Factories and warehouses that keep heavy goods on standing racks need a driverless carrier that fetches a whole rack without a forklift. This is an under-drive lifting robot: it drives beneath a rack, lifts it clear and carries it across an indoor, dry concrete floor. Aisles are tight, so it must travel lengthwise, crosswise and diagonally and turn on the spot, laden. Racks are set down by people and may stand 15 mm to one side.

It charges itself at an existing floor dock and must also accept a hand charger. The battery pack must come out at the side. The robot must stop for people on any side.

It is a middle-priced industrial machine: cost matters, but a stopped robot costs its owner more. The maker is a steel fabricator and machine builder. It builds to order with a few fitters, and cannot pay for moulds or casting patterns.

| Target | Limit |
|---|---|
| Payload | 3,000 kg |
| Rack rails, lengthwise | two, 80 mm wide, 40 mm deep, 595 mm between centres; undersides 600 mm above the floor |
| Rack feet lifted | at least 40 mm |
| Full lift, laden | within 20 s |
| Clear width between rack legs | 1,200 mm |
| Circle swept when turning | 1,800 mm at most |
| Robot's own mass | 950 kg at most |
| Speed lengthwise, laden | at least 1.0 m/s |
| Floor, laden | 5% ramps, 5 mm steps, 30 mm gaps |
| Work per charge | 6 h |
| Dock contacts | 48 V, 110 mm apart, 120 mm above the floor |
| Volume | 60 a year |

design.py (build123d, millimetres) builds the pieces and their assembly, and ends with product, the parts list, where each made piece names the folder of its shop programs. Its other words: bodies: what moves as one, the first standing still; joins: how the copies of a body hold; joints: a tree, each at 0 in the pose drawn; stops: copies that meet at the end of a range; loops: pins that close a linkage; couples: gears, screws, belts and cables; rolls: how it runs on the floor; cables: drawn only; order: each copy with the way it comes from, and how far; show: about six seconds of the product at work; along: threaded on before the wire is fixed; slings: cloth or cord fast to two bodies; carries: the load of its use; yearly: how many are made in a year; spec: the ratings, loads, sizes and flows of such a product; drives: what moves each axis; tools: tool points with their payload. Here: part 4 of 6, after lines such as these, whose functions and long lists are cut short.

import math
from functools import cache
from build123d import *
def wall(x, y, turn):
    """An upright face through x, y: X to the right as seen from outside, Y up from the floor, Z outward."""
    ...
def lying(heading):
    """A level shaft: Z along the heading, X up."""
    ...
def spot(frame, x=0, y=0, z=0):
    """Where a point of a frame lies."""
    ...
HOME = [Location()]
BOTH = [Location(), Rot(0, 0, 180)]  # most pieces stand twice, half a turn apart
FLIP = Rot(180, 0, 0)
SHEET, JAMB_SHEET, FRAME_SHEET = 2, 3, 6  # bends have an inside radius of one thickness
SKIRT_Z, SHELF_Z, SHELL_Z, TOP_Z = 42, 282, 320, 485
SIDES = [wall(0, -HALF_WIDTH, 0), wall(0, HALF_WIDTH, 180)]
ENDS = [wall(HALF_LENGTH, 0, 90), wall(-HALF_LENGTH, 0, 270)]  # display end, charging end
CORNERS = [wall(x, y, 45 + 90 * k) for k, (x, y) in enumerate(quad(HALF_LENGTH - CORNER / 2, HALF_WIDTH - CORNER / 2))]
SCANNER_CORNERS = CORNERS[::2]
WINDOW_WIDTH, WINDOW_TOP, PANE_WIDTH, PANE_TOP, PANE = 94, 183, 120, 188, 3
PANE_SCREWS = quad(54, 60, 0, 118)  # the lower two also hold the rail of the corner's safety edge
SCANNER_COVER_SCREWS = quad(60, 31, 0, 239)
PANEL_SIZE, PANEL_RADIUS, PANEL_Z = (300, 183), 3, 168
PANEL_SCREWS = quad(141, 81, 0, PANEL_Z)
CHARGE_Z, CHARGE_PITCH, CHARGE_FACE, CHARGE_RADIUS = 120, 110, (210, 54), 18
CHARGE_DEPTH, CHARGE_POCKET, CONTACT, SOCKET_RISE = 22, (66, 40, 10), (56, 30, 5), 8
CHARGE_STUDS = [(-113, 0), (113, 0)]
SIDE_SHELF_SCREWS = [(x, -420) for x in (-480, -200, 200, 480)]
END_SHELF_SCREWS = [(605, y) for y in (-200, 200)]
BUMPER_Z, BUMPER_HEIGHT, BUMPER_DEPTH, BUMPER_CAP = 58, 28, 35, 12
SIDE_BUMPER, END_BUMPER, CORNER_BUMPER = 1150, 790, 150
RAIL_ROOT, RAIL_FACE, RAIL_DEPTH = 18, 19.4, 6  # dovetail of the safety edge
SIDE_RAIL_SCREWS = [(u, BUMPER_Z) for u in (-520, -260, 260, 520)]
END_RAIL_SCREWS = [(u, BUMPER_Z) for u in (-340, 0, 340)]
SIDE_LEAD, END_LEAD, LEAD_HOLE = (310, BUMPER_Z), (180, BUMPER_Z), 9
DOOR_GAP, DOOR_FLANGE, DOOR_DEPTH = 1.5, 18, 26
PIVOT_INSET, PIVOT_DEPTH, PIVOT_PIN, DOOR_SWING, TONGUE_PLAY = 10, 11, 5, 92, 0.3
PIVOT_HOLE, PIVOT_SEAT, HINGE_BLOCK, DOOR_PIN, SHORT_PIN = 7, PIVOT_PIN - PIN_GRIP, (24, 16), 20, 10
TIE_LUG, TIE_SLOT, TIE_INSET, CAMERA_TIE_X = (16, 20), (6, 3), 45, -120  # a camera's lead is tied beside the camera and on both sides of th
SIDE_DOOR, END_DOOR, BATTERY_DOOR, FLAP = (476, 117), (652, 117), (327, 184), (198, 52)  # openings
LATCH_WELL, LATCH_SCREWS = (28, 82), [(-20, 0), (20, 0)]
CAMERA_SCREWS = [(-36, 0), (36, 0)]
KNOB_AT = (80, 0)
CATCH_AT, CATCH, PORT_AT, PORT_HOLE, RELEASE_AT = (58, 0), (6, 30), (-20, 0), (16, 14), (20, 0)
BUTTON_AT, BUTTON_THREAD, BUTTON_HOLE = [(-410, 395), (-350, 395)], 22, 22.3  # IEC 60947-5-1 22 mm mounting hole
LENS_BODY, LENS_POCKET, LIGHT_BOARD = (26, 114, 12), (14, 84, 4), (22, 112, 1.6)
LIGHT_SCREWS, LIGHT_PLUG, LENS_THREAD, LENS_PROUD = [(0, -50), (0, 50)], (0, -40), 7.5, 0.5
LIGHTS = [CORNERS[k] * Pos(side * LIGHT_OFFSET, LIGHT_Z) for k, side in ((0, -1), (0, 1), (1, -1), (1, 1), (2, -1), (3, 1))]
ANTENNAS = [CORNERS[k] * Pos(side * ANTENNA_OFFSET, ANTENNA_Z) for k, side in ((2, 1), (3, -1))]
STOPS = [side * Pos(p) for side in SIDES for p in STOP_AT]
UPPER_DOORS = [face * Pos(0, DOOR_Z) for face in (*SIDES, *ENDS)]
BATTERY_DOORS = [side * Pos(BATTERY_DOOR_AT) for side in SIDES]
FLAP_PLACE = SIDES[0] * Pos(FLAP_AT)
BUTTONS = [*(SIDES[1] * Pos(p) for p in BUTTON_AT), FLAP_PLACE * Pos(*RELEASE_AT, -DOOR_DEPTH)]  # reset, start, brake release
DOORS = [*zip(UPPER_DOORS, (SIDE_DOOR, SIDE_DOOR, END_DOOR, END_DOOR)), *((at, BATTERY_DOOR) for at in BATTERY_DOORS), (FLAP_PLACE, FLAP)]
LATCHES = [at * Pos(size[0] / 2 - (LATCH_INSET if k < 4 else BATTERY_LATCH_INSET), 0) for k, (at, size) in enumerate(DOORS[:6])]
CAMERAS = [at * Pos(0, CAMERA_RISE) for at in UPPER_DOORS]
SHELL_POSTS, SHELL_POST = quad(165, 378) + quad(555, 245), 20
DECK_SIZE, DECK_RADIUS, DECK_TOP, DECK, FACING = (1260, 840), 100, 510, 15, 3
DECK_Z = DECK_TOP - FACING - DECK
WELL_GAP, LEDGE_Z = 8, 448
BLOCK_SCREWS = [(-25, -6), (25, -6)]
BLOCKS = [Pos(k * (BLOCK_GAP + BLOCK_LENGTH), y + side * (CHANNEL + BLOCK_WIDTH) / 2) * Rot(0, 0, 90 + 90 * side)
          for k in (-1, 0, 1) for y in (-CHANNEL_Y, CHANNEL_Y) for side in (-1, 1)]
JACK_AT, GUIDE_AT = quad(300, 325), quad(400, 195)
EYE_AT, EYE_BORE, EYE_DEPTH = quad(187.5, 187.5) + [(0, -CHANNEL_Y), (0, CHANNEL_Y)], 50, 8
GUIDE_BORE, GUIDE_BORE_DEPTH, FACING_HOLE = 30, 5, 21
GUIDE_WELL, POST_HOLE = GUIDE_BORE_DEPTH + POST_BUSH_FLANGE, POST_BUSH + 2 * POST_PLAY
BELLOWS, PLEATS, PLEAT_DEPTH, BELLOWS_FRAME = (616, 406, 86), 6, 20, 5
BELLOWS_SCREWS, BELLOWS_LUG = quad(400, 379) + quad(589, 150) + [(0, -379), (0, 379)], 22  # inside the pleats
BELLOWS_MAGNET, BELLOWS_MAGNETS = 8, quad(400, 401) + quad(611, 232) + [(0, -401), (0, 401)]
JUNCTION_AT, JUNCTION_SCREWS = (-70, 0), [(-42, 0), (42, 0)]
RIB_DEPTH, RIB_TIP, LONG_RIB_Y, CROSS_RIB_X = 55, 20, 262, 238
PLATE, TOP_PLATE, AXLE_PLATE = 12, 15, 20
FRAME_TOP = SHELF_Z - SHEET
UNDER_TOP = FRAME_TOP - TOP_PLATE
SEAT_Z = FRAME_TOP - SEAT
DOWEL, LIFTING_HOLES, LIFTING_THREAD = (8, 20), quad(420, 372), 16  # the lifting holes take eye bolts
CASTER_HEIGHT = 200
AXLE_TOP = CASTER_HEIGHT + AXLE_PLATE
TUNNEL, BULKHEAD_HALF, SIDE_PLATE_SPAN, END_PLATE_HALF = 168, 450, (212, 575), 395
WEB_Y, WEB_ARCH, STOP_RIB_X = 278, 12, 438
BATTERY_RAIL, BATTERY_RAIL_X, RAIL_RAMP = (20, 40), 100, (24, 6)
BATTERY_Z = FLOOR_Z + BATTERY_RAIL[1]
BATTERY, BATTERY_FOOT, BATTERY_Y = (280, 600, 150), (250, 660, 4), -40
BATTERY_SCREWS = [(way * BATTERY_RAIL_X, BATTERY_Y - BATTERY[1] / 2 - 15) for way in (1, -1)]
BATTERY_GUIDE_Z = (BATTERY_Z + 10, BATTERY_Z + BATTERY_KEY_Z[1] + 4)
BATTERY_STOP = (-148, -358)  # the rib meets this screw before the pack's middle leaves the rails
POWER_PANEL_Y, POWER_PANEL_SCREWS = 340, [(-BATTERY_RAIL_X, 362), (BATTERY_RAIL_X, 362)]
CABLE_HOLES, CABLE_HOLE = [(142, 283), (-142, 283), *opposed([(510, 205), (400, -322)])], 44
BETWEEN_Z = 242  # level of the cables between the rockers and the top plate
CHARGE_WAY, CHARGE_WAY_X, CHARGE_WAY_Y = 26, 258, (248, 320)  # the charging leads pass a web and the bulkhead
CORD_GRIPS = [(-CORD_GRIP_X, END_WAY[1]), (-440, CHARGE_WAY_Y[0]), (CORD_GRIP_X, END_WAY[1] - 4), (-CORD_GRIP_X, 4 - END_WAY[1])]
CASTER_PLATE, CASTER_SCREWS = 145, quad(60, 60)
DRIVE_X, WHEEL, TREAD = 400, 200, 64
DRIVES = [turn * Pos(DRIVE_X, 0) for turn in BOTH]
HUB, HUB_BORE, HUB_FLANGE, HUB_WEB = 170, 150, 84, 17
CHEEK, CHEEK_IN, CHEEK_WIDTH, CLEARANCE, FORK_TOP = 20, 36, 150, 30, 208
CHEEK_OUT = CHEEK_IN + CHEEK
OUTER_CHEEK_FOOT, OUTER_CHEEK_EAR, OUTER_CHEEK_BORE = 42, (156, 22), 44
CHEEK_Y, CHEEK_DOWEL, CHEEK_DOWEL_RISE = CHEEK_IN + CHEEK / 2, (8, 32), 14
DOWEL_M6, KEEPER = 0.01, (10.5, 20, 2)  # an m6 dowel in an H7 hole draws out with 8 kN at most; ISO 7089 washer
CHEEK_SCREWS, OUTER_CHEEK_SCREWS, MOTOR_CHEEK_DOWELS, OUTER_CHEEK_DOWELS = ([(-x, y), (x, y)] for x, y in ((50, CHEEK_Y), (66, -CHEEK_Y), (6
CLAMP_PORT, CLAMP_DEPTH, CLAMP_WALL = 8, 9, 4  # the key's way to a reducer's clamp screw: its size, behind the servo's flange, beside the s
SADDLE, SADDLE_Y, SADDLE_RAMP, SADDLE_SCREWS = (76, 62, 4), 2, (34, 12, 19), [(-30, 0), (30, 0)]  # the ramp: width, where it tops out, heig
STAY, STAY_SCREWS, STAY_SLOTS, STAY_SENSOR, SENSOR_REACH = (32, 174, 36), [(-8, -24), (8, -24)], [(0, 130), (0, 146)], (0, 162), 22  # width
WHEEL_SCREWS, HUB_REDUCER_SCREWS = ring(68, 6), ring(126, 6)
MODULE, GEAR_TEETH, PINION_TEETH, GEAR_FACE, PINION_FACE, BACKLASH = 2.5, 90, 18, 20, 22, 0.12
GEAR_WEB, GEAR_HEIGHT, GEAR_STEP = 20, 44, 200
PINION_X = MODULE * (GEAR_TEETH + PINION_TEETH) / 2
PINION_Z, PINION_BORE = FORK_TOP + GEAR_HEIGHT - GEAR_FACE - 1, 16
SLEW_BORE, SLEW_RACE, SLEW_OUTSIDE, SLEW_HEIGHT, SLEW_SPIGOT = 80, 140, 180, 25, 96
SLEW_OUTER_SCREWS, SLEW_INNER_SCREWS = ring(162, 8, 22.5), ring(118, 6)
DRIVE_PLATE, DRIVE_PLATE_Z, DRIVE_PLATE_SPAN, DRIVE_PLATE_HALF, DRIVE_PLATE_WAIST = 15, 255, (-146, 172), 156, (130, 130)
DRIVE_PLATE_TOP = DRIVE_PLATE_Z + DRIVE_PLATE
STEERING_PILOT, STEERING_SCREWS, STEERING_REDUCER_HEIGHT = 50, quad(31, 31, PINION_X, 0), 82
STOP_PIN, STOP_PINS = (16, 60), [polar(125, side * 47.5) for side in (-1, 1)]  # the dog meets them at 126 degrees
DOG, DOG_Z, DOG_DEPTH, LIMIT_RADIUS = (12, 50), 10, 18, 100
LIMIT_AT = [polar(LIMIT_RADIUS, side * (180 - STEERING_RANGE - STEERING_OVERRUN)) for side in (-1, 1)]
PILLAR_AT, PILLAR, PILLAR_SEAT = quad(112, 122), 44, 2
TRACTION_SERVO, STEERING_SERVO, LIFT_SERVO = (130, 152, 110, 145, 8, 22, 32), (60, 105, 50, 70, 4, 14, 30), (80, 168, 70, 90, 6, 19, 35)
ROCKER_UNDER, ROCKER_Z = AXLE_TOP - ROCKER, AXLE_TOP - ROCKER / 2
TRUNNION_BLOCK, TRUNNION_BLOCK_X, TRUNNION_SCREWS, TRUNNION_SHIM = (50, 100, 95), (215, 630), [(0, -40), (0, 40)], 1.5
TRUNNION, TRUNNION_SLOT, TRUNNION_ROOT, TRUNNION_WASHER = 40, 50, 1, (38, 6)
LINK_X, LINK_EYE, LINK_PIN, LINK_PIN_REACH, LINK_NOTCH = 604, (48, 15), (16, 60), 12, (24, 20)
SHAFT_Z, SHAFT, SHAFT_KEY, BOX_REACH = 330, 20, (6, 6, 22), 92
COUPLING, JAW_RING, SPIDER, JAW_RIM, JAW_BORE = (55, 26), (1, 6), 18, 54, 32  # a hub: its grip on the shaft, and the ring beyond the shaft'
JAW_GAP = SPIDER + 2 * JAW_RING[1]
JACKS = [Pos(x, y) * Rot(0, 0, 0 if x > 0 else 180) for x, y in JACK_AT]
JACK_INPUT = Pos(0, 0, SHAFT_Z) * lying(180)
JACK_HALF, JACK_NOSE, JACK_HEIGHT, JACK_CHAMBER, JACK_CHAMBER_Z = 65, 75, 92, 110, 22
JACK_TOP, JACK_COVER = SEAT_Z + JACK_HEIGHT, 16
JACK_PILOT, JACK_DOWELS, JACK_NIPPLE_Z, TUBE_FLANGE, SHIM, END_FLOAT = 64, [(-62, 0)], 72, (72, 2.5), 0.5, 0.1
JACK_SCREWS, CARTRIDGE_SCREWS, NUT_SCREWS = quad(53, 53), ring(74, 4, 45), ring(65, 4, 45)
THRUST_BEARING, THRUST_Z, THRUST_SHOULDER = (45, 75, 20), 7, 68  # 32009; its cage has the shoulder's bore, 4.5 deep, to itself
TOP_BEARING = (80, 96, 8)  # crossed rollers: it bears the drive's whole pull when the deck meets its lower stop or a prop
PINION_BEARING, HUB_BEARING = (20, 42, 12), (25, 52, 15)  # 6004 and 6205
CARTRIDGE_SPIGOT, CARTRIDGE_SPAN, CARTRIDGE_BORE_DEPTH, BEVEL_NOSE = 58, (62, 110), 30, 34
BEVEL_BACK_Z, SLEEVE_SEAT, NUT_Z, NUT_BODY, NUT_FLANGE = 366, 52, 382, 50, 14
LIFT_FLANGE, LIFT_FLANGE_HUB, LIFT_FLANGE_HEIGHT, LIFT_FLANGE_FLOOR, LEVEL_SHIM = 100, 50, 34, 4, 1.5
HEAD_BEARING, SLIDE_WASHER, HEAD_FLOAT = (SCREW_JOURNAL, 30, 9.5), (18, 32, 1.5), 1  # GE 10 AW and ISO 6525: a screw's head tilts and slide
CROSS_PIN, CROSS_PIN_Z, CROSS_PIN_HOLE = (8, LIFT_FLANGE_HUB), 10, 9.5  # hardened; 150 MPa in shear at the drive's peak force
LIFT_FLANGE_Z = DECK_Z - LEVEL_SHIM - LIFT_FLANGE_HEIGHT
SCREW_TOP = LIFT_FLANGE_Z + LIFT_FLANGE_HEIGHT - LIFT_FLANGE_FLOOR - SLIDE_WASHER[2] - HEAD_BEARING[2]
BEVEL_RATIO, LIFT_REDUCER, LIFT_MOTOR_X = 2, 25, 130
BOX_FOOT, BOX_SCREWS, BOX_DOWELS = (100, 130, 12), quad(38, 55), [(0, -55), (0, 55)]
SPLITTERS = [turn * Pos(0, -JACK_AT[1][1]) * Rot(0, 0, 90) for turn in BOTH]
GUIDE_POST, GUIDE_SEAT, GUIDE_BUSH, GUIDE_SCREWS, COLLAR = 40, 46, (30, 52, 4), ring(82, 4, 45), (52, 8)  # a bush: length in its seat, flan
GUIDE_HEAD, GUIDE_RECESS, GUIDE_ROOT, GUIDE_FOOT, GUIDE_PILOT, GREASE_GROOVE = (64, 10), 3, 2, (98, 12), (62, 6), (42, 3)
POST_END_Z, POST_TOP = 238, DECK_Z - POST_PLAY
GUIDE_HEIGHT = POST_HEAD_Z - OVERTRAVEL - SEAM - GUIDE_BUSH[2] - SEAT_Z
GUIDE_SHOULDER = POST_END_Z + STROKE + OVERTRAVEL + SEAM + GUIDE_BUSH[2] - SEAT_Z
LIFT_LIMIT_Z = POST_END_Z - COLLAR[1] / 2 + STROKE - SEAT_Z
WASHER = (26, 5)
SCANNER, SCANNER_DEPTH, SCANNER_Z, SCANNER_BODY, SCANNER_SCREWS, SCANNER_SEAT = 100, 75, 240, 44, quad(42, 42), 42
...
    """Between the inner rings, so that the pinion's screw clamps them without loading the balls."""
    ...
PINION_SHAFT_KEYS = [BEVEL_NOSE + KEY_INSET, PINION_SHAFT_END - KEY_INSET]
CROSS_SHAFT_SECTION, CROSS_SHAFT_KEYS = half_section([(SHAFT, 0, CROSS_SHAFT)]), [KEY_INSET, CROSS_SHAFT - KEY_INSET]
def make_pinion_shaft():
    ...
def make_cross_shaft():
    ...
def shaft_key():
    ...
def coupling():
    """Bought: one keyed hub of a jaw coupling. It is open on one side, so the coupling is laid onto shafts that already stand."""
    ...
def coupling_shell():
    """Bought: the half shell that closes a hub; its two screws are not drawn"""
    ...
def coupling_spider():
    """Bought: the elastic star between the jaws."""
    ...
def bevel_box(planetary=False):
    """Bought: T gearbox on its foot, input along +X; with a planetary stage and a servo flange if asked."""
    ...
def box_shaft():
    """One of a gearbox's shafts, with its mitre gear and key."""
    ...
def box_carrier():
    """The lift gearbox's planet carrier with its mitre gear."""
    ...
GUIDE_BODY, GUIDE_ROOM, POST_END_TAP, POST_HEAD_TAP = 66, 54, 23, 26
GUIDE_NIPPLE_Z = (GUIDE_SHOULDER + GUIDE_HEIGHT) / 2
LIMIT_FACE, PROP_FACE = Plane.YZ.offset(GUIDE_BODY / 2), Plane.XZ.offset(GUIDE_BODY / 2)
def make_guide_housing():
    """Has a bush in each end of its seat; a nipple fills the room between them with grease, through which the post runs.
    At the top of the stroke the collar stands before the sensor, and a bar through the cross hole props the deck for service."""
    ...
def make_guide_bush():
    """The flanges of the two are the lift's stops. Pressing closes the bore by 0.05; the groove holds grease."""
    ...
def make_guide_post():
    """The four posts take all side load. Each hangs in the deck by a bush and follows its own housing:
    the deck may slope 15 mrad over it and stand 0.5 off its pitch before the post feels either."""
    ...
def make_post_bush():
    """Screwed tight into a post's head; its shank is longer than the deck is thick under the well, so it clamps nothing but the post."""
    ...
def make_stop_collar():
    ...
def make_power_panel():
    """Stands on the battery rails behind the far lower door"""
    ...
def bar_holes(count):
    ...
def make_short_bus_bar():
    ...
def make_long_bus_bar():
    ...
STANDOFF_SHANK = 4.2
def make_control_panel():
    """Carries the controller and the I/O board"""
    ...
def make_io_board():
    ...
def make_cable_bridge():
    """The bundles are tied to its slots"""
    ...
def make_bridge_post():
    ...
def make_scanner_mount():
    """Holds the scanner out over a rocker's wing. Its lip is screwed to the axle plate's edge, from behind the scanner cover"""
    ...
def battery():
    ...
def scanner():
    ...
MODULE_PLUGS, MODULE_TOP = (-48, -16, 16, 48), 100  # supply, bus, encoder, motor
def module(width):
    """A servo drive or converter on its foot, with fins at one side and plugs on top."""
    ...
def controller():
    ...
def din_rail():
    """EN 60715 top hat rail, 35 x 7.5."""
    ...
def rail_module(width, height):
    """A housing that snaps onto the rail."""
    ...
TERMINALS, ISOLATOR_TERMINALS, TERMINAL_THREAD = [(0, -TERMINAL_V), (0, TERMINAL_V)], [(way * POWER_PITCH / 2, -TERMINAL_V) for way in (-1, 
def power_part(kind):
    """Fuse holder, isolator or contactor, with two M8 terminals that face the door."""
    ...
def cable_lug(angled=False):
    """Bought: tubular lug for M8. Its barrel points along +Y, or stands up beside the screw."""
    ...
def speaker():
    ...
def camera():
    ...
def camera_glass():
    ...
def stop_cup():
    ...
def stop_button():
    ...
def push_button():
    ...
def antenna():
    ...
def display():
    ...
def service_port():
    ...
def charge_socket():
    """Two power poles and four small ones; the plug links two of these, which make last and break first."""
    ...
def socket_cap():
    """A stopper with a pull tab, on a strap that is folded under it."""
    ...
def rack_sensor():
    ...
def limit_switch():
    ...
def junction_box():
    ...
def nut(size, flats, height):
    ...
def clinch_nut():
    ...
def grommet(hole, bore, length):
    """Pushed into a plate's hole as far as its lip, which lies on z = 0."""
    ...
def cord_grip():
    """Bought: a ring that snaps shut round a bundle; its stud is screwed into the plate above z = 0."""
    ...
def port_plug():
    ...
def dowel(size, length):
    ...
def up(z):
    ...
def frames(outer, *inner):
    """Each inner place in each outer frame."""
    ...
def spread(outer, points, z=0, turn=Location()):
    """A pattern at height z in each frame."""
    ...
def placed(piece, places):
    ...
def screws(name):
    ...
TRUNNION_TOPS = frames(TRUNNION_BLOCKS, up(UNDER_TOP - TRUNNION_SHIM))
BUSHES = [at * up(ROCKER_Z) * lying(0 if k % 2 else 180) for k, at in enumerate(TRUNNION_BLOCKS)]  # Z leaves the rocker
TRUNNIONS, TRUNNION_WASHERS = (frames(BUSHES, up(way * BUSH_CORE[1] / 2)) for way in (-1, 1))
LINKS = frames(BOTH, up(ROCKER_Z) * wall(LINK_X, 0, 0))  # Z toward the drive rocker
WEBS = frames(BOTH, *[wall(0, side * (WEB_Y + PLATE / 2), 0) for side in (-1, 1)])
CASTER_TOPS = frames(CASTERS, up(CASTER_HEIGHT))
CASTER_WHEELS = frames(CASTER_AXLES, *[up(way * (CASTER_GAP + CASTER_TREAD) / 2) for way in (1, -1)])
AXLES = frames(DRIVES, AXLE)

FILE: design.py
TRACTION_SERVOS = frames(AXLES, up(-CHEEK_OUT) * FLIP * Rot(0, 0, -90))
STEERING_REDUCERS = frames(DRIVES, Pos(PINION_X, 0, DRIVE_PLATE_TOP))
STEERING_SUNS = frames(STEERING_REDUCERS, up(STEERING_REDUCER_HEIGHT))
STEERING_SERVOS = frames(STEERING_SUNS, Rot(0, 0, -90))
MESH = Rot(0, 0, 180 / PINION_TEETH)
PINIONS = frames(DRIVES, Pos(PINION_X, 0, PINION_Z) * MESH)
SLEWS = frames(DRIVES, up(FORK_TOP + GEAR_WEB))
STEERING_LIMITS = spread(DRIVES, LIMIT_AT, FORK_TOP + GEAR_HEIGHT + 1)
INPUTS = frames(JACKS, JACK_INPUT)
WASHERS = frames(PINIONS, FLIP) + frames(INPUTS, up(BEVEL_NOSE) * FLIP)
LIFT_BOX, BOXES = up(SHAFT_Z), frames(SPLITTERS, up(SHAFT_Z))
LIFT_MOTOR = LIFT_BOX * lying(0) * up(LIFT_MOTOR_X)
CROSS_LINES = [LIFT_BOX * lying(heading) for heading in (-90, 90)]
BOX_INPUTS = frames(BOXES, lying(0))
BOX_OUTPUTS = [BOXES[k] * lying(heading) for k, heading in ((0, -90), (1, 90), (1, -90), (0, 90))]  # one for each jack
CROSS_SHAFTS = frames(CROSS_LINES, up(BOX_REACH + JAW_GAP))
COUPLINGS = frames(BOX_OUTPUTS + BOX_INPUTS + CROSS_LINES, up(BOX_REACH))
HUBS = frames(COUPLINGS, Location(), up(JAW_GAP) * FLIP)
GUIDES = [Pos(x, y) * Rot(0, 0, 0 if x > 0 else 180) for x, y in GUIDE_AT]
NIPPLES = frames(JACKS, up(SEAT_Z) * NIPPLE_FACE.location, Pos(*NUT_NIPPLE, NUT_Z + NUT_FLANGE)) + frames(GUIDES, up(SEAT_Z + GUIDE_NIPPLE_Z) * LIMIT_FACE.location)
KEEPERS = spread(DRIVES, OUTER_CHEEK_SCREWS, FORK_TOP - OUTER_CHEEK_EAR[1], FLIP)
PORT_PLUGS = frames(AXLES, up(-CHEEK_OUT) * PORT_FACE.location * Pos(PORT_SPOT))
LIFT_LIMITS = [STAYS[2] * Pos(0, -SENSOR_REACH, STAY_SENSOR[1]) * Rot(-90, 0, 0),  # sees the deck's rib, 2 mm away
               GUIDES[0] * up(SEAT_Z + LIFT_LIMIT_Z) * lying(0) * up(GUIDE_ROOM / 2 + 0.2)]
CHARGE_BLOCK = ENDS[1] * Pos(0, CHARGE_Z)
CONTACTS = spread([CHARGE_BLOCK], CONTACT_AT, SHEET + 1 - CHARGE_POCKET[2])
SOCKET = CHARGE_BLOCK * Pos(0, SOCKET_RISE, SHEET + 1)
LIGHT_BOARDS = frames(LIGHTS, up(-SHEET - LENS_BODY[2] - LIGHT_BOARD[2]))
SIDE_EDGES, END_EDGES = (frames(faces, Pos(0, BUMPER_Z)) for faces in (SIDES, ENDS))
CORNER_EDGES = frames(CORNERS, Pos(0, BUMPER_Z, PANE))
PIVOTS = [at * Pos(pivot(size), way * jamb_half(size), -PIVOT_DEPTH) * Rot(-90 * way, 0, 0) for at, size in DOORS for way in (-1, 1)]  # Z leaves the jamb
BLOCKED_PIVOTS = 2 * len(UPPER_DOORS)
DOOR_BUSHES = [at * Pos(pivot(size), y, -PIVOT_DEPTH) * Rot(-90, 0, 0) for at, size in DOORS for y in (DOOR_GAP - size[1] / 2, size[1] / 2 - DOOR_GAP - SHEET)]
TIE_LUGS = [at * Pos(x, -2 - SHEET, -SHEET) * Rot(-90, 0, 0) for at, (_, size) in zip(CAMERAS, DOORS) for x in (CAMERA_TIE_X, pivot(size) + TIE_INSET)]
CLINCHED = (spread(CORNERS, PANE_SCREWS, -SHEET, FLIP) + spread(SCANNER_CORNERS, SCANNER_COVER_SCREWS, -SHEET, FLIP)
            + spread([POWER_FACE], POWER_FIXINGS, -JAMB_SHEET, FLIP))
SWITCH_NUTS = spread(DRIVES, LIMIT_AT, DRIVE_PLATE_TOP) + [at * up(z) * Rot(0, 0, 30) for at, z in zip(LIFT_LIMITS, (SENSOR_REACH, (GUIDE_BODY - GUIDE_ROOM) / 2 - 0.2))]
LARGE_GROMMETS = spread(HOME, CABLE_HOLES, FRAME_TOP)
SMALL_GROMMETS = [Pos(-TUNNEL, CHARGE_WAY_Y[1], BETWEEN_Z) * lying(0), Pos(-CHARGE_WAY_X, WEB_Y, BETWEEN_Z) * lying(-90)]
LEAD_GROMMETS = spread(SIDES, [SIDE_LEAD], -SHEET - PLATE, FLIP) + spread(ENDS, [END_LEAD], -SHEET - PLATE, FLIP)
RAIL = Pos(*DIN_RAIL_AT, FRAME_TOP)
CONTROLLER = Pos(*CONTROLLER_AT, FRAME_TOP + SHEET)
JUNCTION = Pos(*JUNCTION_AT, DECK_Z) * FLIP
EYES = spread(HOME, EYE_AT, DECK_Z + DECK - EYE_DEPTH)
MOUNTS = frames(SCANNERS, up(AXLE_TOP))
BATTERY_GUIDES = [up(BATTERY_GUIDE_Z[0]), up(BATTERY_GUIDE_Z[1] + FRAME_SHEET / 2) * Rot(0, 180, 0)]


def terminal(column, row, stack=0):
    """A power terminal's face; row 1 is the upper one."""
    return POWER_FACE * Pos(column * POWER_PITCH, POWER_Z + row * TERMINAL_V, TERMINAL_TOP + stack)


SHORT_BARS, LONG_BAR = [terminal(-3, -1), terminal(2, 1)], terminal(-1, -1)
LUGS = {"pack": terminal(-3, 1), "drives": terminal(0, 1), "converter": terminal(1, 1), "socket": terminal(2, 1, BUS_BAR[1])}
DOCK_LUG = terminal(3, -1) * Rot(0, 0, -90)
SCREWED = {
    "Caster screw": spread(CASTER_TOPS, CASTER_SCREWS, -10, FLIP),
    "Hub reducer screw": spread(AXLES, HUB_REDUCER_SCREWS, 10 - CHEEK_IN),
    "Traction servo screw": spread(TRACTION_SERVOS, servo_screws(TRACTION_SERVO), 10),
    "Wheel screw": spread(AXLES, WHEEL_SCREWS, TREAD / 2 - WHEEL_COUNTERBORE[1]),
    "Cheek screw": spread(SLEWS, CHEEK_SCREWS, -CHEEK_COUNTERBORE[1]),
    "Outer ring screw": spread(SLEWS, SLEW_OUTER_SCREWS, SLEW_HEIGHT - 9),
    "Inner ring screw": spread(DRIVES, SLEW_INNER_SCREWS, DRIVE_PLATE_TOP),
    "Steering reducer screw": spread(DRIVES, STEERING_SCREWS, DRIVE_PLATE_TOP + 8),
    "Steering servo screw": spread(STEERING_SERVOS, servo_screws(STEERING_SERVO), 10),
    "Washer screw": frames(WASHERS, up(WASHER[1])),
    "Pillar screw": spread(DRIVES, PILLAR_AT, DRIVE_PLATE_TOP),
    "Jack screw": spread(JACKS, JACK_SCREWS, JACK_TOP + JACK_COVER),
    "Cartridge screw": spread(INPUTS, CARTRIDGE_SCREWS, JACK_NOSE + CARTRIDGE_FLANGE),
    "Nut screw": spread(JACKS, NUT_SCREWS, NUT_Z + NUT_FLANGE),
    "Gearbox screw": spread(HOME + SPLITTERS, BOX_SCREWS, SEAT_Z + BOX_FOOT[2]),
    "Lift servo screw": spread([LIFT_MOTOR], servo_screws(LIFT_SERVO), 10),
    "Guide screw": spread(GUIDES, GUIDE_SCREWS, SEAT_Z + GUIDE_FOOT[1]),
    "Collar screw": frames(GUIDES, up(POST_END_Z - COLLAR[1]) * FLIP),
    "Post screw": frames(GUIDES, up(DECK_Z + DECK - GUIDE_BORE_DEPTH)),
    "Deck screw": spread(HOME, DECK_SCREWS, DECK_Z + DECK),
    "Block screw": spread(BLOCKS, BLOCK_SCREWS, DECK_Z, FLIP),
    "Bellows screw": spread(HOME, BELLOWS_SCREWS, DECK_Z - BELLOWS_FRAME, FLIP),
    "Junction screw": spread([JUNCTION], JUNCTION_SCREWS, 3),
    "Shelf screw": spread(BOTH, SIDE_SHELF_SCREWS + END_SHELF_SCREWS, SHELF_Z),
    "Rail screw": spread(SIDES, SIDE_RAIL_SCREWS, RAIL_DEPTH) + spread(ENDS, END_RAIL_SCREWS, RAIL_DEPTH),
    "Panel screw": spread(ENDS, PANEL_SCREWS, SHEET),
    "Pane screw": spread(CORNERS, PANE_SCREWS[1:3], PANE),
    "Corner rail screw": spread(CORNERS, PANE_SCREWS[::3], PANE + RAIL_DEPTH),
    "Scanner cover screw": spread(SCANNER_CORNERS, SCANNER_COVER_SCREWS, SHEET),
    "Shell screw": spread(HOME, SHELL_POSTS, SHELL_Z + SHEET),
    "Latch screw": spread(LATCHES, LATCH_SCREWS, -RECESS - 5, FLIP),
    "Camera screw": spread(CAMERAS, CAMERA_SCREWS, -RECESS - 3, FLIP),
    "Knob screw": spread([FLAP_PLACE], [KNOB_AT], -SHEET, FLIP),
    "Light screw": spread(LIGHT_BOARDS, LIGHT_SCREWS, 0, FLIP),
    "Contact screw": spread(CONTACTS, CONTACT_SCREWS, CONTACT[2]),
    "Scanner screw": spread(SCANNERS, SCANNER_SCREWS, SCANNER_Z + SCANNER_SEAT),
    "Battery screw": spread(HOME, BATTERY_SCREWS, BATTERY_Z + BATTERY_FOOT[2]) + spread(HOME, POWER_PANEL_SCREWS, BATTERY_Z + JAMB_SHEET),
    "Module screw": (spread(MODULE_PLACES, MODULE_SCREWS, 4) + spread([Pos(SPEAKER_AT)], SPEAKER_SCREWS, FRAME_TOP + 3)
                     + spread([RAIL], DIN_RAIL_SCREWS, 1) + spread([CONTROLLER], CONTROLLER_SCREWS, 3)),
    "Board screw": spread([Pos(BOARD_AT)], BOARD_SCREWS, BOARD_Z + BOARD[2]),
    "Power screw": spread(POWER_PLACES.values(), POWER_SCREWS, 3),
    "Bridge screw": spread(BRIDGES, BRIDGE_POSTS, BRIDGE_Z),
    "Trunnion screw": frames(TRUNNION_WASHERS, up(TRUNNION_WASHER[1])),
    "Trunnion block screw": spread(TRUNNION_TOPS, TRUNNION_SCREWS, -TRUNNION_BLOCK[2], FLIP),
    "Outer cheek screw": frames(KEEPERS, up(KEEPER[2])),
    "Saddle screw": spread(DRIVES, SADDLE_SCREWS, FORK_TOP - SADDLE[2], FLIP),
    "Stay screw": spread(STAYS, STAY_SCREWS, JAMB_SHEET),
    "Mount screw": spread(frames(MOUNTS, MOUNT_EDGE), MOUNT_SCREWS, MOUNT_LIP[0]),

    "Terminal screw": (spread(SHORT_BARS[:1], bar_holes(2), BUS_BAR[1]) + spread([LONG_BAR], bar_holes(4), BUS_BAR[1]) + [terminal(3, 1, BUS_BAR[1])]
                       + frames([*LUGS.values(), DOCK_LUG], up(LUG[1]))),
    "Battery stop screw": [Pos(*BATTERY_STOP, BATTERY_GUIDE_Z[1] + FRAME_SHEET)],
}

if __name__ == "__main__":
    hub_inner, hub_outer = bearing_rings(HUB_BEARING)
    pinion_inner, pinion_outer = bearing_rings(PINION_BEARING)
    thrust_inner, thrust_outer = bearing_rings(THRUST_BEARING, captive=True)
    top_inner, top_outer = bearing_rings(TOP_BEARING, captive=True)
    (bush_core, bush), (link_inner, link_outer) = rubber_bush(), link_rings()
    pinion_bearings = frames(INPUTS, up(CARTRIDGE_SPAN[0]), up(CARTRIDGE_SPAN[1] - PINION_BEARING[2]))
    assembly = Compound(children=[
        up(SKIRT_Z) * make_base_plate(),  # Base plate-1
        up(UNDER_TOP) * make_top_plate(),  # Top plate-1
        *placed(make_axle_plate(), frames(BOTH, up(CASTER_HEIGHT), up(AXLE_TOP) * FLIP)),  # Axle plate
        *placed(make_bulkhead(), frames(BOTH, wall(TUNNEL, 0, 90))),  # Bulkhead
        *placed(make_side_plate(), frames(SIDES, up(-SHEET), up(-SHEET - PLATE) * Rot(0, 180, 0))),  # Side plate
        *placed(make_end_plate(), frames(ENDS, up(-SHEET))),  # End plate
        *placed(make_web(), WEBS),  # Web
        *placed(make_stop_rib(), frames(BOTH, wall(STOP_RIB_X, 0, -90), wall(STOP_RIB_X, 0, 90))),  # Stop rib
        *placed(make_battery_rail(), [Pos(way * BATTERY_RAIL_X, 0, BATTERY_Z) for way in (1, -1)]),  # Battery rail
        *placed(make_gusset(), spread(BOTH, [(TUNNEL + PLATE, way * (WEB_Y + PLATE / 2)) for way in (1, -1)], 0, Rot(90, 0, 0))),  # Gusset
        *placed(make_battery_cleat(), [up(BATTERY_Z) * wall(way * BATTERY_RAIL_X, BATTERY_Y + BATTERY_FOOT[1] / 2 + 2, 90) for way in (1, -1)]),  # Battery cleat
        *placed(make_battery_guide(), BATTERY_GUIDES),  # Battery guide
        *placed(dowel(*DOWEL), spread(HOME, TOP_DOWELS, SEAT_Z - DOWEL[1] / 2) + spread(HOME, TRUNNION_DOWELS, UNDER_TOP - DOWEL[1] / 2)),  # Dowel
        *placed(grommet(CABLE_HOLE, CABLE_HOLE - 5, TOP_PLATE), LARGE_GROMMETS),  # Large grommet
        *placed(grommet(CHARGE_WAY, CHARGE_WAY - 4, PLATE), SMALL_GROMMETS),  # Small grommet
        *placed(grommet(LEAD_HOLE, LEAD_HOLE - 4, PLATE), LEAD_GROMMETS),  # Lead grommet
        *placed(cord_grip(), spread(HOME, CORD_GRIPS, UNDER_TOP)),  # Cord grip
        *placed(caster_plate(), CASTER_TOPS),  # Caster plate
        *placed(caster_fork(), CASTER_TOPS),  # Caster fork
        *placed(caster_wheel(), CASTER_WHEELS),  # Caster wheel
        *placed(make_drive_rocker(), frames(BOTH, up(ROCKER_UNDER))),  # Drive rocker
        *placed(make_caster_rocker(), frames(BOTH, up(ROCKER_UNDER))),  # Caster rocker
        *placed(make_trunnion(), TRUNNIONS),  # Trunnion
        *placed(make_trunnion_washer(), TRUNNION_WASHERS),  # Trunnion washer
        *placed(bush, BUSHES),  # Rubber bush
        *placed(bush_core, BUSHES),  # Rubber bush core
        *placed(make_trunnion_block(), TRUNNION_TOPS),  # Trunnion block
        *placed(make_trunnion_shim(), TRUNNION_TOPS),  # Trunnion shim
        *placed(make_link_eye(), LINKS),  # Link eye
        *placed(link_inner, LINKS),  # Link bearing inner
        *placed(link_outer, LINKS),  # Link bearing outer
        *placed(make_link_pin(), frames(LINKS, up(-LINK_PIN_REACH))),  # Link pin
        *placed(make_pillar(), spread(DRIVES, PILLAR_AT, AXLE_TOP - PILLAR_SEAT)),  # Pillar
        *placed(make_drive_plate(), frames(DRIVES, up(DRIVE_PLATE_Z))),  # Drive plate
        *placed(dowel(*STOP_PIN), spread(DRIVES, STOP_PINS, DRIVE_PLATE_TOP - STOP_PIN[1])),  # Stop pin
        *placed(limit_switch(), STEERING_LIMITS + LIFT_LIMITS),  # Limit switch
        *placed(nut(12, 18, 6), SWITCH_NUTS),  # Switch nut
        *placed(steering_reducer_case(), STEERING_REDUCERS),  # Steering reducer
        *placed(steering_reducer_output(), frames(STEERING_REDUCERS, MESH)),  # Steering reducer output
        *placed(sun_shaft(STEERING_SERVO), STEERING_SUNS),  # Steering sun
        *placed(servo_case(STEERING_SERVO), STEERING_SERVOS),  # Steering servo
        *placed(servo_rotor(STEERING_SERVO), STEERING_SERVOS),  # Steering rotor
        *placed(make_steering_pinion(), PINIONS),  # Steering pinion
        *placed(make_shaft_washer(), WASHERS),  # Shaft washer
        *placed(slewing_inner(), SLEWS),  # Slewing ring inner
        *placed(slewing_outer(), SLEWS),  # Slewing ring outer
        *placed(make_steering_gear(), frames(DRIVES, up(FORK_TOP))),  # Steering gear
        *placed(dowel(*DOG), frames(DRIVES, up(FORK_TOP + DOG_Z) * lying(180) * up(GEAR_STEP / 2 - DOG_DEPTH))),  # Steering dog
        *placed(make_motor_cheek(), frames(AXLES, up(-CHEEK_OUT))),  # Motor cheek
        *placed(make_outer_cheek(), frames(AXLES, up(CHEEK_IN))),  # Outer cheek
        *placed(dowel(CHEEK_DOWEL[0] + DOWEL_M6, CHEEK_DOWEL[1]), spread(DRIVES, MOTOR_CHEEK_DOWELS + OUTER_CHEEK_DOWELS, FORK_TOP + CHEEK_DOWEL_RISE - CHEEK_DOWEL[1])),  # Cheek dowel
        *placed(shim(*KEEPER), KEEPERS),  # Cheek washer
        *placed(port_plug(), PORT_PLUGS),  # Port plug
        *placed(make_cable_saddle(), frames(DRIVES, up(FORK_TOP))),  # Cable saddle
        *placed(make_stay(), STAYS),  # Stay
        *placed(hub_reducer_case(), AXLES),  # Hub reducer
        *placed(hub_reducer_output(), AXLES),  # Hub reducer output
        *placed(sun_shaft(TRACTION_SERVO), TRACTION_SERVOS),  # Traction sun
        *placed(servo_case(TRACTION_SERVO), TRACTION_SERVOS),  # Traction servo
        *placed(servo_rotor(TRACTION_SERVO), TRACTION_SERVOS),  # Traction rotor
        *placed(make_wheel_hub(), AXLES),  # Wheel hub
        *placed(tyre(), AXLES),  # Tyre
        *placed(hub_inner, frames(AXLES, up(CHEEK_IN))),  # Hub bearing inner
        *placed(hub_outer, frames(AXLES, up(CHEEK_IN))),  # Hub bearing outer
        LIFT_BOX * bevel_box(planetary=True),  # Lift gearbox-1
        LIFT_BOX * lying(0) * box_carrier(),  # Lift carrier-1
        LIFT_MOTOR * sun_shaft(LIFT_SERVO),  # Lift sun-1
        *placed(box_shaft(), CROSS_LINES),  # Lift gearbox output
        LIFT_MOTOR * servo_case(LIFT_SERVO),  # Lift servo-1
        LIFT_MOTOR * servo_rotor(LIFT_SERVO),  # Lift rotor-1
        *placed(make_cross_shaft(), CROSS_SHAFTS),  # Cross shaft
        *placed(bevel_box(), BOXES),  # Splitter
        *placed(box_shaft(), BOX_OUTPUTS + BOX_INPUTS),  # Splitter shaft
        *placed(coupling(), HUBS),  # Coupling
        *placed(coupling_shell(), HUBS),  # Coupling shell
        *placed(coupling_spider(), frames(COUPLINGS, up(JAW_RING[1]))),  # Coupling spider
        *placed(shaft_key(), frames(INPUTS, *map(up, PINION_SHAFT_KEYS)) + frames(CROSS_SHAFTS, *map(up, CROSS_SHAFT_KEYS))),  # Key
        *placed(make_jack_housing(), frames(JACKS, up(SEAT_Z))),  # Jack housing
        *placed(make_screw_tube(), frames(JACKS, up(SEAT_Z))),  # Screw tube
        *placed(grease_nipple(), NIPPLES),  # Grease nipple
        *placed(shim(SHAFT + 0.1, 26), frames(INPUTS, up(CARTRIDGE_SPAN[0] - SHIM))),  # Pinion shim
        *placed(shim(THRUST_BEARING[0] + 0.1, 55), frames(JACKS, up(SLEEVE_Z + THRUST_BEARING[2]))),  # Wheel shim
        *placed(shim(COVER_BORE, TOP_BEARING[1] - 0.2), frames(JACKS, up(JACK_TOP + TOP_BEARING[2] + END_FLOAT))),  # Cover shim
        *placed(make_jack_cover(), frames(JACKS, up(JACK_TOP))),  # Jack cover
        *placed(make_cartridge(), INPUTS),  # Cartridge
        *placed(pinion_inner, pinion_bearings),  # Pinion bearing inner
        *placed(pinion_outer, pinion_bearings),  # Pinion bearing outer
        *placed(make_bearing_spacer(), frames(INPUTS, up(CARTRIDGE_SPAN[0] + PINION_BEARING[2]))),  # Bearing spacer
        *placed(make_pinion_shaft(), INPUTS),  # Pinion shaft
        *placed(bevel_pinion(), INPUTS),  # Bevel pinion
        *placed(bevel_wheel(), frames(JACKS, up(SHAFT_Z))),  # Bevel wheel
        *placed(make_nut_sleeve(), frames(JACKS, up(SLEEVE_Z))),  # Nut sleeve
        *placed(thrust_inner, frames(JACKS, up(SLEEVE_Z))),  # Thrust bearing inner
        *placed(thrust_outer, frames(JACKS, up(SLEEVE_Z))),  # Thrust bearing outer
        *placed(top_inner, frames(JACKS, up(JACK_TOP))),  # Top bearing inner
        *placed(top_outer, frames(JACKS, up(JACK_TOP))),  # Top bearing outer
        *placed(ball_nut(), frames(JACKS, up(NUT_Z))),  # Ball nut
        *placed(ball_screw(), frames(JACKS, up(SCREW_TOP))),  # Ball screw
        *placed(head_bearing(), frames(JACKS, up(SCREW_TOP))),  # Head bearing
        *placed(shim(*SLIDE_WASHER), frames(JACKS, up(SCREW_TOP + HEAD_BEARING[2]))),  # Slide washer
        *placed(make_lift_flange(), frames(JACKS, up(LIFT_FLANGE_Z))),  # Lift flange
        *placed(make_level_shim(), frames(JACKS, up(DECK_Z - LEVEL_SHIM))),  # Level shim
        *placed(dowel(*CROSS_PIN), frames(JACKS, up(LIFT_FLANGE_Z + CROSS_PIN_Z) * lying(0) * up(-LIFT_FLANGE_HUB / 2))),  # Cross pin
        *placed(make_guide_housing(), frames(GUIDES, up(SEAT_Z))),  # Guide housing
        *placed(make_guide_bush(), frames(GUIDES, up(SEAT_Z + GUIDE_HEIGHT), up(SEAT_Z + GUIDE_SHOULDER) * FLIP)),  # Guide bush
        *placed(make_guide_post(), frames(GUIDES, up(POST_TOP))),  # Guide post
        *placed(make_post_bush(), frames(GUIDES, up(DECK_Z + DECK - GUIDE_WELL))),  # Post bush
        *placed(make_stop_collar(), frames(GUIDES, up(POST_END_Z) * FLIP)),  # Stop collar
        up(DECK_Z) * make_deck(),  # Deck-1
        *placed(make_long_rib(), frames(BOTH, up(DECK_Z) * wall(0, -LONG_RIB_Y, 0))),  # Long rib
        *placed(make_cross_rib(), frames(BOTH, up(DECK_Z) * wall(CROSS_RIB_X, 0, 90))),  # Cross rib
        up(DECK_Z + DECK) * make_deck_facing(),  # Deck facing-1
        *placed(make_block(), frames(BLOCKS, up(DECK_Z + DECK))),  # Block
        *placed(rack_sensor(), EYES),  # Rack sensor
        JUNCTION * junction_box(),  # Junction box-1
        up(LEDGE_Z) * bellows(),  # Bellows-1
        up(LEDGE_Z) * bellows_frame(upper=False),  # Lower bellows frame-1
        up(DECK_Z - BELLOWS_FRAME) * bellows_frame(upper=True),  # Upper bellows frame-1
        *placed(round_piece([(BELLOWS_MAGNET, 0, BELLOWS_FRAME)], edge=0.2), spread(HOME, BELLOWS_MAGNETS, LEDGE_Z)),  # Bellows magnet
        *placed(make_side_skirt(), BOTH),  # Side skirt
        *placed(make_end_skirt(), BOTH),  # End skirt
        *placed(clinch_nut(), CLINCHED),  # Clinch nut
        *placed(make_corner_pane(), CORNERS),  # Corner pane
        *placed(make_scanner_cover(), SCANNER_CORNERS),  # Scanner cover
        ENDS[0] * make_display_panel(),  # Display panel-1
        ENDS[0] * Pos(0, PANEL_Z, SHEET) * display(),  # Display-1
        ENDS[1] * make_charge_panel(),  # Charge panel-1
        CHARGE_BLOCK * make_charge_block(),  # Charge block-1
        *placed(round_piece([(4, 0, 30)]), spread([CHARGE_BLOCK], CHARGE_STUDS, SHEET, FLIP)),  # Charge stud
        *placed(nut(4, 7, 3.2), spread([CHARGE_BLOCK], CHARGE_STUDS, -CHARGE_DEPTH, FLIP)),  # Charge nut
        *placed(make_charge_contact(), CONTACTS),  # Charge contact
        SOCKET * charge_socket(),  # Charge socket-1
        SOCKET * socket_cap(),  # Socket cap-1
        *placed(make_side_rail(), SIDE_EDGES),  # Side rail
        *placed(make_end_rail(), END_EDGES),  # End rail
        *placed(safety_edge(SIDE_BUMPER), SIDE_EDGES),  # Side safety edge
        *placed(safety_edge(END_BUMPER), END_EDGES),  # End safety edge
        *placed(make_corner_rail(), CORNER_EDGES),  # Corner rail
        *placed(safety_edge(CORNER_BUMPER), CORNER_EDGES),  # Corner safety edge
        Location() * make_near_shell(),  # Near shell-1
        Location() * make_far_shell(),  # Far shell-1
        *placed(make_end_shell(), BOTH),  # End shell
        up(SHELL_Z) * make_shell_floor(),  # Shell floor-1
        *placed(make_side_waist(), BOTH),  # Side waist
        Location() * make_display_waist(),  # Display waist-1
        BOTH[1] * make_end_waist(),  # End waist-1
        *placed(make_well_wall(), BOTH),  # Well wall
        up(LEDGE_Z - SHEET) * make_ledge(),  # Ledge-1
        *placed(make_shell_post(), spread(HOME, SHELL_POSTS, FRAME_TOP)),  # Shell post
        *placed(make_side_jamb(), UPPER_DOORS[:2]),  # Side jamb
        *placed(make_end_jamb(), UPPER_DOORS[2:]),  # End jamb
        *placed(make_battery_jamb(), BATTERY_DOORS),  # Battery jamb
        FLAP_PLACE * make_flap_jamb(),  # Flap jamb-1
        *placed(make_side_door(), UPPER_DOORS[:2]),  # Side door
        *placed(make_end_door(), UPPER_DOORS[2:]),  # End door
        *placed(make_battery_door(), BATTERY_DOORS),  # Battery door
        FLAP_PLACE * make_flap(),  # Flap-1
        *placed(make_hinge_block(), PIVOTS[:BLOCKED_PIVOTS]),  # Hinge block
        *placed(dowel(PIVOT_PIN, DOOR_PIN), frames(PIVOTS[:BLOCKED_PIVOTS], up(FRAME_SHEET - DOOR_PIN))),  # Door pin
        *placed(dowel(PIVOT_PIN, SHORT_PIN), frames(PIVOTS[BLOCKED_PIVOTS:], up(-SHORT_PIN))),  # Short door pin
        *placed(door_bush(), DOOR_BUSHES),  # Door bush
        *placed(make_tie_lug(), TIE_LUGS),  # Tie lug
        *placed(make_latch_frame(), LATCHES),  # Latch frame
        *placed(latch_case(), LATCHES[:4]),  # Latch
        *placed(latch_lever(SIDE_DOOR), LATCHES[:4]),  # Latch lever
        *placed(latch_case(), LATCHES[4:]),  # Battery latch
        *placed(latch_lever(BATTERY_DOOR), LATCHES[4:]),  # Battery latch lever
        *placed(make_camera_frame(), CAMERAS),  # Camera frame
        *placed(camera(), CAMERAS),  # Camera
        *placed(camera_glass(), CAMERAS),  # Camera glass
        FLAP_PLACE * Pos(KNOB_AT) * make_flap_knob(),  # Flap knob-1
        FLAP_PLACE * Pos(*CATCH_AT, -SHEET - CATCH[1]) * round_piece([(CATCH[0], 0, CATCH[1])], edge=0.2),  # Flap magnet-1
        FLAP_PLACE * Pos(*PORT_AT, -DOOR_DEPTH) * service_port(),  # Service port-1
        *placed(stop_cup(), STOPS),  # Stop cup
        *placed(stop_button(), STOPS),  # Emergency stop
        *placed(push_button(), BUTTONS),  # Push button
        *placed(nut(BUTTON_THREAD, 27, 3), [at * up(-t) * FLIP for at, t in zip(BUTTONS, (SHEET, SHEET, JAMB_SHEET))]),  # Button nut
        *placed(antenna(), ANTENNAS),  # Antenna
        *placed(nut(12, 18, 6), frames(ANTENNAS, up(-SHEET) * FLIP)),  # Antenna nut

        *placed(make_light_lens(), LIGHTS),  # Light lens
        *placed(make_light_board(), LIGHT_BOARDS),  # Light board
        *placed(make_scanner_mount(), MOUNTS),  # Scanner mount
        *placed(scanner(), frames(SCANNERS, up(SCANNER_Z))),  # Laser scanner
        Pos(0, BATTERY_Y, BATTERY_Z) * battery(),  # Battery-1
        Location() * make_power_panel(),  # Power panel-1
        *placed(power_part("contactor"), [POWER_PLACES["charge contactor"], POWER_PLACES["main contactor"]]),  # Contactor
        POWER_PLACES["main fuse"] * power_part("fuse"),  # Main fuse-1
        POWER_PLACES["control fuse"] * power_part("fuse"),  # Control fuse-1
        POWER_PLACES["charge fuse"] * power_part("fuse"),  # Charge fuse-1
        POWER_PLACES["isolator"] * power_part("isolator"),  # Isolator-1
        *placed(make_short_bus_bar(), SHORT_BARS),  # Short bus bar
        LONG_BAR * make_long_bus_bar(),  # Long bus bar-1
        *placed(cable_lug(), LUGS.values()),  # Cable lug
        DOCK_LUG * cable_lug(angled=True),  # Angle lug-1
        *placed(module(56), TRACTION_DRIVES),  # Traction drive
        *placed(module(40), STEERING_DRIVES),  # Steering drive
        LIFT_DRIVE * module(44),  # Lift drive-1
        CONVERTER * module(44),  # Converter-1
        RAIL * din_rail(),  # DIN rail-1
        RAIL * Pos(0, SAFETY_RELAY_Y) * rail_module(67.5, MODULE_TOP),  # Safety relay-1
        RAIL * Pos(0, SWITCH_Y) * rail_module(30, MODULE_TOP - 20),  # Network switch-1
        RAIL * Pos(0, BUS_BLOCK_Y) * rail_module(66, MODULE_TOP - 40),  # Bus block-1
        up(FRAME_TOP) * make_control_panel(),  # Control panel-1
        CONTROLLER * controller(),  # Controller-1
        *placed(round_piece([(STANDOFF_SHANK, 0, STANDOFF)], [(3, 0, STANDOFF)]), spread([Pos(BOARD_AT)], BOARD_SCREWS, FRAME_TOP)),  # Standoff
        Pos(*BOARD_AT, BOARD_Z) * make_io_board(),  # IO board-1
        Pos(*SPEAKER_AT, FRAME_TOP) * speaker(),  # Speaker-1
        *placed(make_bridge_post(), spread(BRIDGES, BRIDGE_POSTS, FRAME_TOP)),  # Bridge post
        *placed(make_cable_bridge(), frames(BRIDGES, up(BRIDGE_Z))),  # Cable bridge
        *screws("Caster screw"),  # Caster screw
        *screws("Hub reducer screw"),  # Hub reducer screw
        *screws("Traction servo screw"),  # Traction servo screw
        *screws("Wheel screw"),  # Wheel screw
        *screws("Cheek screw"),  # Cheek screw
        *screws("Outer ring screw"),  # Outer ring screw
        *screws("Inner ring screw"),  # Inner ring screw
        *screws("Steering reducer screw"),  # Steering reducer screw
        *screws("Steering servo screw"),  # Steering servo screw
        *screws("Washer screw"),  # Washer screw
        *screws("Pillar screw"),  # Pillar screw
        *screws("Jack screw"),  # Jack screw
        *screws("Cartridge screw"),  # Cartridge screw
        *screws("Nut screw"),  # Nut screw
        *screws("Gearbox screw"),  # Gearbox screw
        *screws("Lift servo screw"),  # Lift servo screw
        *screws("Guide screw"),  # Guide screw
        *screws("Collar screw"),  # Collar screw
        *screws("Post screw"),  # Post screw
        *screws("Deck screw"),  # Deck screw
        *screws("Block screw"),  # Block screw
        *screws("Bellows screw"),  # Bellows screw
        *screws("Junction screw"),  # Junction screw
        *screws("Shelf screw"),  # Shelf screw
        *screws("Rail screw"),  # Rail screw
        *screws("Panel screw"),  # Panel screw
        *screws("Pane screw"),  # Pane screw
        *screws("Corner rail screw"),  # Corner rail screw
        *screws("Scanner cover screw"),  # Scanner cover screw
        *screws("Shell screw"),  # Shell screw
        *screws("Latch screw"),  # Latch screw
        *screws("Camera screw"),  # Camera screw
        *screws("Knob screw"),  # Knob screw
        *screws("Light screw"),  # Light screw
        *screws("Contact screw"),  # Contact screw
        *screws("Scanner screw"),  # Scanner screw
        *screws("Battery screw"),  # Battery screw
        *screws("Module screw"),  # Module screw
        *screws("Board screw"),  # Board screw
        *screws("Power screw"),  # Power screw
        *screws("Bridge screw"),  # Bridge screw
        *screws("Trunnion screw"),  # Trunnion screw
        *screws("Trunnion block screw"),  # Trunnion block screw
        *screws("Outer cheek screw"),  # Outer cheek screw
        *screws("Saddle screw"),  # Saddle screw
        *screws("Stay screw"),  # Stay screw
        *screws("Mount screw"),  # Mount screw
        *screws("Terminal screw"),  # Terminal screw
        *screws("Battery stop screw"),  # Battery stop screw
    ])

# ---------------------------------------------------------------- the product

ORANGE, DARK, BLACK, ZINC, GREY = "#f2600f paint", "dark grey paint", "black plastic", "zinc steel", "grey plastic"
S235, S355, DC01, C45, ALUMINIUM = "mild steel S235", "structural steel S355", "steel DC01", "steel C45", "aluminium 6061-T6"
UP, DOWN = [0, 0, 1], [0, 0, -1]


def made(material, finish, *names):
    return {name: {"folder": name.lower().replace(" ", "_"), "material": material, "finish": finish} for name in names}


def bought(what, finish, material, parts, threads=None):
    """One bought unit: its parts with their grams, and the threads of each."""
    return {name: {"bought": what, "finish": finish, "material": material, "grams": grams, **({"threads": threads[name]} if name in (threads or {}) else {})}
            for name, grams in parts.items()}


def taps(frame, spots, size, depth):
    """Tapped holes that run down from a frame's XY plane."""
    return [{"male": False, "d": size, "pitch": PITCH[size], "from": spot(frame, *p), "to": spot(frame, *p, -depth)} for p in spots]


def stud(size, pitch, start, end):
    return [{"male": True, "d": size, "pitch": pitch, "from": [0, 0, start], "to": [0, 0, end]}]


def of(name, k=0, count=1):
    """The k-th set of count copies."""
    return [f"{name}-{k * count + i + 1}" for i in range(count)]


def one(name, k=0):
    return f"{name}-{k + 1}"


def unit(k, *names):
    """Unit k's copies: a name, or a name and how many of it each unit has."""
    return [copy for name in names for copy in (of(name[0], k, name[1]) if isinstance(name, tuple) else of(name, k))]


def every(name):
    return of(name, 0, len(SCREWED[name]))


def way(frame, x=0, y=0, z=1):
    return [round(v, 6) for v in spot(frame, x, y, z) - spot(frame)]


def put(copies, coming=None, travel=0):
    return {"put": [copies] if isinstance(copies, str) else copies, **({"from": coming, "travel": travel} if coming else {})}


def fetched(copies, *moves):
    """What reaches its place round corners; the moves lead from there outward."""
    return {**put(copies), "path": [[length * v for v in heading] for heading, length in moves]}


def drive_in(name, k=0, count=None, travel=None):
    """Screws go in along their own axes."""
    count = count or len(SCREWED[name])
    return put(of(name, k, count), way(SCREWED[name][k * count]), travel or SCREWS[name][2] + 1)


def aside(name, steps, coming, travel):
    """A group is built aside, then put in."""
    return [{"group": name, "steps": steps}, put("@" + name, coming, travel)]


def hinge(name, on, frame, **more):
    return {"name": name, "type": "hinge", "on": on, "moves": name, "at": spot(frame), "axis": way(frame), **more}


power_taps = taps(up(TERMINAL_TOP), TERMINALS, 8, TERMINAL_THREAD)
pieces = {
    **made(S235, DARK, "Base plate", "Top plate", "Axle plate", "Bulkhead", "Side plate", "End plate", "Web", "Stop rib", "Gusset", "Battery rail", "Battery cleat", "Battery guide"),
    **made(DC01, ORANGE, "Side skirt", "End skirt", "Scanner cover", "Display panel", "Charge panel", "Near shell", "Far shell", "End shell", "Shell floor", "Side waist", "End waist",
           "Display waist", "Well wall", "Ledge", "Side jamb", "End jamb", "Battery jamb", "Flap jamb", "Side door", "End door", "Battery door", "Flap", "Tie lug"),
    **made(S235, ORANGE, "Latch frame", "Camera frame", "Hinge block"),
    **made(S355, ZINC, "Deck", "Drive plate", "Motor cheek", "Outer cheek", "Shaft washer", "Stop collar", "Long rib", "Cross rib", "Trunnion washer", "Pillar"),
    **made(S355, DARK, "Drive rocker", "Caster rocker", "Trunnion", "Link eye"),
    **made(C45, "blackened steel", "Wheel hub", "Cross shaft", "Pinion shaft", "Bearing spacer", "Nut sleeve", "Lift flange"),
    **made(C45, "chrome", "Guide post"),
    **made(C45, ZINC, "Post bush"),
    **made("alloy steel 42CrMo4", "blackened steel", "Steering gear", "Steering pinion"),
    **made(ALUMINIUM, "aluminium", "Jack housing", "Jack cover", "Screw tube", "Cartridge", "Guide housing", "Scanner mount", "Shell post", "Bridge post", "Trunnion block"),
    **made("aluminium 6063-T6", "aluminium", "Block", "Side rail", "End rail", "Corner rail"),
    **made("phosphor bronze", "bronze", "Guide bush"),
    **made("stainless steel 304", "stainless steel", "Level shim", "Trunnion shim"),
    **made("PETG", BLACK, "Cable saddle"),
    **made("stainless steel 303", "stainless steel", "Flap knob"),
    **made("galvanised steel DX51D", ZINC, "Power panel", "Control panel", "Cable bridge", "Stay"),
    **made("rubber NBR", "#4a4a4c rubber", "Deck facing"),
    **made("acrylic", "clear", "Corner pane"),
    **made("acrylic", "#f4f8b0 plastic", "Light lens"),
    **made("phenolic laminate", BLACK, "Charge block"),
    **made("copper", "copper", "Charge contact"),
    **made("copper", "tin", "Short bus bar", "Long bus bar"),
    **made("FR4", "green plastic", "IO board", "Light board"),
    **made("hardened shaft steel", "steel", "Link pin"),
    **bought("twin-wheel swivel caster 150 x 42, hard treads, 1600 kg rolling, 2400 kg standing", ZINC, "steel", {"Caster plate": 2100, "Caster fork": 3200}),
    **bought("twin-wheel swivel caster 150 x 42, hard treads, 1600 kg rolling, 2400 kg standing", "#b08a3e plastic", "polyurethane on iron", {"Caster wheel": 1950}),
    **bought("polyurethane tread 200 x 64 x 170 for bonding, 95 Shore A", "#b08a3e plastic", "polyurethane", {"Tyre": 1100}),
    **bought("servo motor 48 V 2 kW 3000 rpm 6.4 N m, frame 130, with 24 V spring-applied brake and encoder", "black paint", "steel", {"Traction servo": 5800, "Traction rotor": 2400}),
    **bought("planetary hub reducer 30:1, 200 N m, 400 N m peak, lip-sealed, clamp hub", "steel", "steel", {"Hub reducer": 2300, "Hub reducer output": 1400, "Traction sun": 200},
             {"Hub reducer output": taps(up(HUB_WEB), WHEEL_SCREWS, 8, 16)}),
    **bought("servo motor 48 V 400 W 3000 rpm 1.27 N m, frame 60, with absolute encoder", "black paint", "steel", {"Steering servo": 1000, "Steering rotor": 350}),
    **bought("planetary reducer 50:1, 60 N m, sealed, clamp hub", "steel", "steel", {"Steering reducer": 1000, "Steering reducer output": 550, "Steering sun": 120},
             {"Steering reducer": taps(up(STEERING_REDUCER_HEIGHT), servo_screws(STEERING_SERVO), 4, 14),
              "Steering reducer output": taps(up(PINION_Z - DRIVE_PLATE_TOP + 0.5) * FLIP, [(0, 0)], 6, 14)}),
    **bought("crossed roller slewing bearing 80 x 180 x 27, sealed", "steel", "steel", {"Slewing ring inner": 2000, "Slewing ring outer": 1650},
             {"Slewing ring inner": taps(up(SLEW_HEIGHT + 2), SLEW_INNER_SCREWS, 8, 20)}),
    **bought("servo motor 48 V 1 kW 3000 rpm 3.2 N m, frame 80, with 24 V spring-applied brake and absolute encoder", "black paint", "steel", {"Lift servo": 2800, "Lift rotor": 1000}),
    **bought("planetary bevel gearbox 25:1, clamp hub, two counter-rotating outputs", "#5d7896 paint", "steel",
             {"Lift gearbox": 4800, "Lift carrier": 1000, "Lift sun": 180, "Lift gearbox output": 400},
             {"Lift gearbox": taps(Plane.YZ.offset(LIFT_MOTOR_X).location, servo_screws(LIFT_SERVO), 6, 14)}),
    **bought("bevel gearbox 1:1, T form, two counter-rotating outputs", "#5d7896 paint", "steel", {"Splitter": 3300, "Splitter shaft": 400}),
    **bought("jaw coupling 55 x 82, 60 N m, keyed half-shell clamp hubs 20, takes 0.2 mm and 1 degree", "aluminium", "aluminium", {"Coupling": 120, "Coupling shell": 75}),
    **bought("jaw coupling 55 x 82, 60 N m, keyed half-shell clamp hubs 20, takes 0.2 mm and 1 degree", "#c0281e plastic", "polyurethane", {"Coupling spider": 20}),
    **bought("parallel key DIN 6885 A 6 x 6 x 22", "steel", "steel", {"Key": 6}),
    **bought("straight bevel gear, module 2.5, 20 teeth, for 2:1, hardened", "steel", "hardened steel", {"Bevel pinion": 210}),
    **bought("straight bevel gear, module 2.5, 40 teeth, for 2:1, hardened", "steel", "hardened steel", {"Bevel wheel": 560},
             {"Bevel wheel": taps(up(BEVEL_BACK_Z - SHAFT_Z), NUT_SCREWS, 6, 12)}),
    **bought("ball screw 32 x 10 with flanged nut and wipers, 33 kN", "steel", "steel", {"Ball screw": 1490, "Ball nut": 950},
             {"Ball nut": taps(up(NUT_FLANGE), [NUT_NIPPLE], 6, 8)}),
    **bought("axial spherical plain bearing GE 10 AW, 10 x 30 x 9.5, 36 kN", "steel", "steel", {"Head bearing": 38}),
    **bought("thrust washer ISO 6525 18 x 32 x 1.5, steel with PTFE lining", ZINC, "steel", {"Slide washer": 6}),
    **bought("shim ring 20 x 26, 0.2 to 1 thick, picked for the pinion's mounting distance", "steel", "steel", {"Pinion shim": 1}),
    **bought("shim ring DIN 988 45 x 55, 0.2 to 1 thick, picked for backlash", "steel", "steel", {"Wheel shim": 3}),
    **bought("shim ring 90 x 96, 0.2 to 1 thick, picked for 0.1 of end float", "steel", "steel", {"Cover shim": 3}),
    **bought("grease nipple DIN 71412 A M6", ZINC, "steel", {"Grease nipple": 3}, {"Grease nipple": stud(6, 1, 0, -5)}),
    **bought("hardened pull dowel ISO 8735 8 m6 x 32", "steel", "hardened steel", {"Cheek dowel": 11}),
    **bought(f"push-in plug for an {CLAMP_PORT} mm hole", "black rubber", "rubber EPDM", {"Port plug": 1}),
    **bought("taper roller bearing 32009, 45 x 75 x 20", "steel", "steel", {"Thrust bearing inner": 210, "Thrust bearing outer": 130}),
    **bought("slim crossed roller bearing 80 x 96 x 8, sealed, 25 kN static axial", "steel", "steel", {"Top bearing inner": 60, "Top bearing outer": 60}),
    **{f"{name} bearing {part}": {"bought": f"BEARING {number}"} for name, number in (("Hub", 6205), ("Pinion", 6004)) for part in ("inner", "outer")},
    **bought("folding bellows of coated fabric, 1250 x 830, 40 to 200 high", "black rubber", "fabric", {"Bellows": 1100}),
    **bought("folding bellows of coated fabric, 1250 x 830, 40 to 200 high", "black paint", "aluminium", {"Lower bellows frame": 1400, "Upper bellows frame": 1400}),
    **bought("bonded rubber bush 30 x 60 x 50, 5 kN/mm and 15 kN radial, twists 10 degrees", "black rubber", "rubber NR", {"Rubber bush": 215}),
    **bought("bonded rubber bush 30 x 60 x 50, 5 kN/mm and 15 kN radial, twists 10 degrees", "steel", "steel", {"Rubber bush core": 170}),
    **bought("spherical plain bearing GE 16 C, 16 x 30 x 14, PTFE lined, 25 kN", "steel", "steel", {"Link bearing inner": 26, "Link bearing outer": 18}),
    **bought("flanged plain bush 5 x 7 x 4, flange 11 x 1.5", BLACK, "acetal (POM)", {"Door bush": 0.25}),
    **bought(f"hardened dowel ISO 8734 {CROSS_PIN[0]} x {CROSS_PIN[1]}", "steel", "hardened steel", {"Cross pin": 20}),
    **bought("hardened dowel ISO 8734 16 x 60", "steel", "hardened steel", {"Stop pin": 95}),
    **bought("hardened dowel ISO 8734 12 x 50", "steel", "hardened steel", {"Steering dog": 44}),
    **bought("cord grip 19 mm, hinged, with M5 stud", BLACK, "PA6", {"Cord grip": 7}, {"Cord grip": stud(5, 0.8, 0, 10)}),
    **{f"{size} grommet": {"bought": f"push-in grommet for a {hole} mm hole", "finish": "black rubber", "material": "rubber EPDM", "grams": grams}
       for size, hole, grams in (("Large", CABLE_HOLE, 8), ("Small", CHARGE_WAY, 2), ("Lead", LEAD_HOLE, 1))},
    **bought(f"safety edge {SIDE_BUMPER} mm with switch strip, 24 V", "black rubber", "rubber EPDM", {"Side safety edge": 650}),
    **bought(f"safety edge {END_BUMPER} mm with switch strip, 24 V", "black rubber", "rubber EPDM", {"End safety edge": 450}),
    **bought(f"safety edge {CORNER_BUMPER} mm with switch strip, 24 V", "black rubber", "rubber EPDM", {"Corner safety edge": 95}),
    **bought("flush lever latch 27 x 89 with spring catch, short tongue", "#a4a6a8 paint", "zinc", {"Latch": 95, "Latch lever": 55}),
    **bought("flush lever latch 27 x 89 with spring catch, long tongue", "#a4a6a8 paint", "zinc", {"Battery latch": 95, "Battery latch lever": 62}),
